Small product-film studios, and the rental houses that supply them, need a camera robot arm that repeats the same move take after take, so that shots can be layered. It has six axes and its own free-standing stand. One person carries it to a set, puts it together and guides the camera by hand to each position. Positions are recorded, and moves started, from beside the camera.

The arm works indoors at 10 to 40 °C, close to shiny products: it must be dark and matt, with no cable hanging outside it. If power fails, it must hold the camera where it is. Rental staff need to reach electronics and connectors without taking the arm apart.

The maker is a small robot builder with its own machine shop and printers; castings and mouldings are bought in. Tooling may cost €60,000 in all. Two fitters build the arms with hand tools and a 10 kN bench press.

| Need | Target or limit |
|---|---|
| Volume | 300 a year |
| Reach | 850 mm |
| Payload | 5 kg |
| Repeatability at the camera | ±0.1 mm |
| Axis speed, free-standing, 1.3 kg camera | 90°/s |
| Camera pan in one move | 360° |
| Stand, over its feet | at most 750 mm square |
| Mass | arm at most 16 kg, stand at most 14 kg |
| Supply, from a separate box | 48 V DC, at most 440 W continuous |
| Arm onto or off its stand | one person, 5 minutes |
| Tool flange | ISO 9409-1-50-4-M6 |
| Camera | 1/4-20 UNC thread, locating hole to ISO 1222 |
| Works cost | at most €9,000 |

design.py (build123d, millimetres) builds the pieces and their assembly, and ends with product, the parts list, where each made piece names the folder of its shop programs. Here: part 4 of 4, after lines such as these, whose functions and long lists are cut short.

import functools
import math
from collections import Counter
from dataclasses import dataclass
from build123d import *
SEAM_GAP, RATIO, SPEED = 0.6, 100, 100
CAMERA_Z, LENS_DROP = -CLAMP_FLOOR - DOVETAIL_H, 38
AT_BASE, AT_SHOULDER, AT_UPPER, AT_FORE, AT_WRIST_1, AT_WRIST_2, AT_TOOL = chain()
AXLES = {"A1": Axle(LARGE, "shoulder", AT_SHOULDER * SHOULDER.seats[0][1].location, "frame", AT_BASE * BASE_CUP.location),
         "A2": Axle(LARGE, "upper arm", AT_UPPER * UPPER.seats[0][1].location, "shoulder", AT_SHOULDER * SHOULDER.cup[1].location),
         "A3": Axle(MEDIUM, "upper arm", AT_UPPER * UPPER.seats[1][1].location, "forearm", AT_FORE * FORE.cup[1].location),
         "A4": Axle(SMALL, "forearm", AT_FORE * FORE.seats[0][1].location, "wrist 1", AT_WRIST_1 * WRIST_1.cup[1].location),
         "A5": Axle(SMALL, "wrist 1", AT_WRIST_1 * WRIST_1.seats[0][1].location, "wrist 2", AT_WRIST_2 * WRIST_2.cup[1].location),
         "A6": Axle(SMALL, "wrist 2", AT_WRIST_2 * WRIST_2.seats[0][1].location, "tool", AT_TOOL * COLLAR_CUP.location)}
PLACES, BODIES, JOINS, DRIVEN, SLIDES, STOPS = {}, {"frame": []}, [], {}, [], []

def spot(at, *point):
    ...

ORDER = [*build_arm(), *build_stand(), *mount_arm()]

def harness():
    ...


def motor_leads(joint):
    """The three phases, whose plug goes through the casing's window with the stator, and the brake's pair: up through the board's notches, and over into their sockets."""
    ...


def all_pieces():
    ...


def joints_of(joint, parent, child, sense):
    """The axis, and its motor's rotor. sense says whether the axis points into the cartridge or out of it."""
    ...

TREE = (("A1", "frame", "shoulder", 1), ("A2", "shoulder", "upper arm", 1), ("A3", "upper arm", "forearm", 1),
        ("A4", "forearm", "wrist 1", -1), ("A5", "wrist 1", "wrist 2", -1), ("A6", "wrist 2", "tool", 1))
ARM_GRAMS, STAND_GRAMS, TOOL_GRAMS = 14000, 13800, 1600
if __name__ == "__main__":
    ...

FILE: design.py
    # Supply. The control box, which is left out, holds the mains fuse and earth, the brake resistor, a buffer of 100 J and the stop button's two-channel safety relay.
    # With it comes a three-position enabling switch on a lead, whose dock stands outside the arm's reach. The box gives the
    # CAN bus, which a jumper on the A6 board terminates, and two rails of 48 V, each through contacts of its own. The arm is at safety voltage: the socket's shell takes the lead's screen.
    # Stop, category 1: at the button, or on the buffer when the mains fail, the drives ramp all axes to rest along their path in 0.5 s. The relay's delayed contacts open both
    #   rails 0.1 s later, so the brakes close on an arm that stands still.
    # Drive rail, capped by the controller at 8.5 A continuous: an electronic fuse passes 15 A for 2 s and opens above 10 A; the controller shares the 15 A among the axes.
    #   Base socket > A1 > A2 > A3 in the arm harness (two wires of 0.5 mm2 for each pole, 1.3 across; 15 A plugs).
    #   A3 > A4 > A5 > A6 in the wrist harness (2 x 0.34 mm2, 1.1 across; 6.5 A plugs), behind a slow 5 A fuse on the A3 board: the three drives take 2.7 A rated and 5.6 A at their peak.
    # Brake rail, 0.65 A, fused at 1 A: a wire of its own in both harnesses (0.14 mm2), which lies with the CAN pair in the gaps beside the thick ones. No bridge can feed it,
    #   so once it is open all brakes close by their springs, even while a motor generates.
    # On each drive board: 12 V, 0.3 A from a step-down converter, for the gate drivers; 5 V, 0.3 A from a second one, for the two read heads over the code rings;
    #   3.3 V, 0.15 A from a regulator, for controller, its oscillator, transceiver and thermistor. The controller stores which turn its axis is on at each crossing of zero;
    #   an unpowered axis is braked well within half a turn, so the absolute angle finds the place again.
    # Motors: the bridge of their own board (A1 and A2 12 A peak, A3 7 A, A4 to A6 2.5 A) by the red lead. Brakes: the brake rail and that board's switch (A1 and A2 0.13 A, A3 0.08 A, A4 to A6 0.1 A) by the blue lead.
    # Cap button and lamps, controller keys and lamp: the 12 V rail and inputs of the A6 board, by the two grey leads. There is no fan.
    product = {
        "name": "Six-axis camera motion-control arm",
        "yearly": 300,
        "pieces": all_pieces(),
        "bodies": BODIES,
        "joins": JOINS,
        "joints": [*[entry for row in TREE for entry in joints_of(*row)], *SLIDES],
        "stops": STOPS,
        "couples": [{"follows": f"{joint} rotor", "drive": joint, "ratio": RATIO if AXLES[joint].case == child else -RATIO, "between": DRIVEN[joint]["gear"], "unit": True}
                    for joint, _, child, _ in TREE],
        "drives": [{"joint": joint, "by": DRIVEN[joint]["motor"], "rated": axle.size.torque[1], "peak": axle.size.torque[2], "speed": SPEED, "brake": True} for joint, axle in AXLES.items()],
        "tools": [{"on": "Tool collar-1", "at": spot(AT_TOOL, 0, 0, CAMERA_Z - LENS_DROP), "payload_kg": 5}],
        # The feet stand at 338, and their rims at 373; the limits below are estimated for a lighter stand with feet at 306. On the free stand the controller keeps the tool point within 850 of A1 and under 2 m/s, and the axes to 100 degrees a second with up to 1.5 kg,
        # to 60 with 3 kg and to 40 with 5 kg, on ramps of 0.5 s or more. The stop then lifts no foot. If a fault drops the brakes with no ramp, two feet rise by up to 60 and come down
        # again; with 5 kg it would tip from 60 degrees a second. Beyond these limits M14 anchors take the place of the feet. The controller also keeps the arm off the stand and off itself.
        "carries": [{"on": ["Dovetail plate-1"], "newtons": 49}],
        "cables": [*harness(), *[lead for joint in AXLES for lead in motor_leads(joint)]],
        "order": ORDER,
        "show": [{"move": {"A1": 35, "A2": 50, "A3": -10, "A4": -40, "A5": 0, "A6": -35}, "seconds": 1.5},
                 {"move": {"A1": -40, "A2": 25, "A3": -45, "A4": 45, "A5": 25, "A6": 45}, "seconds": 1.7},
                 {"move": {"A1": 0, "A2": 20, "A3": -20, "A4": 0, "A5": 0, "A6": -180}, "seconds": 1.3},
                 {"move": {"A6": 180}, "seconds": 2},
                 {"move": {"A1": 0, "A2": 0, "A3": 0, "A4": 0, "A5": 0, "A6": 0}, "seconds": 1.2}],
        "spec": {"grams": ARM_GRAMS + STAND_GRAMS + TOOL_GRAMS, "volts": 48, "watts": 440, "mates": [["Tool collar-1", "PCD 50"]]},
    }
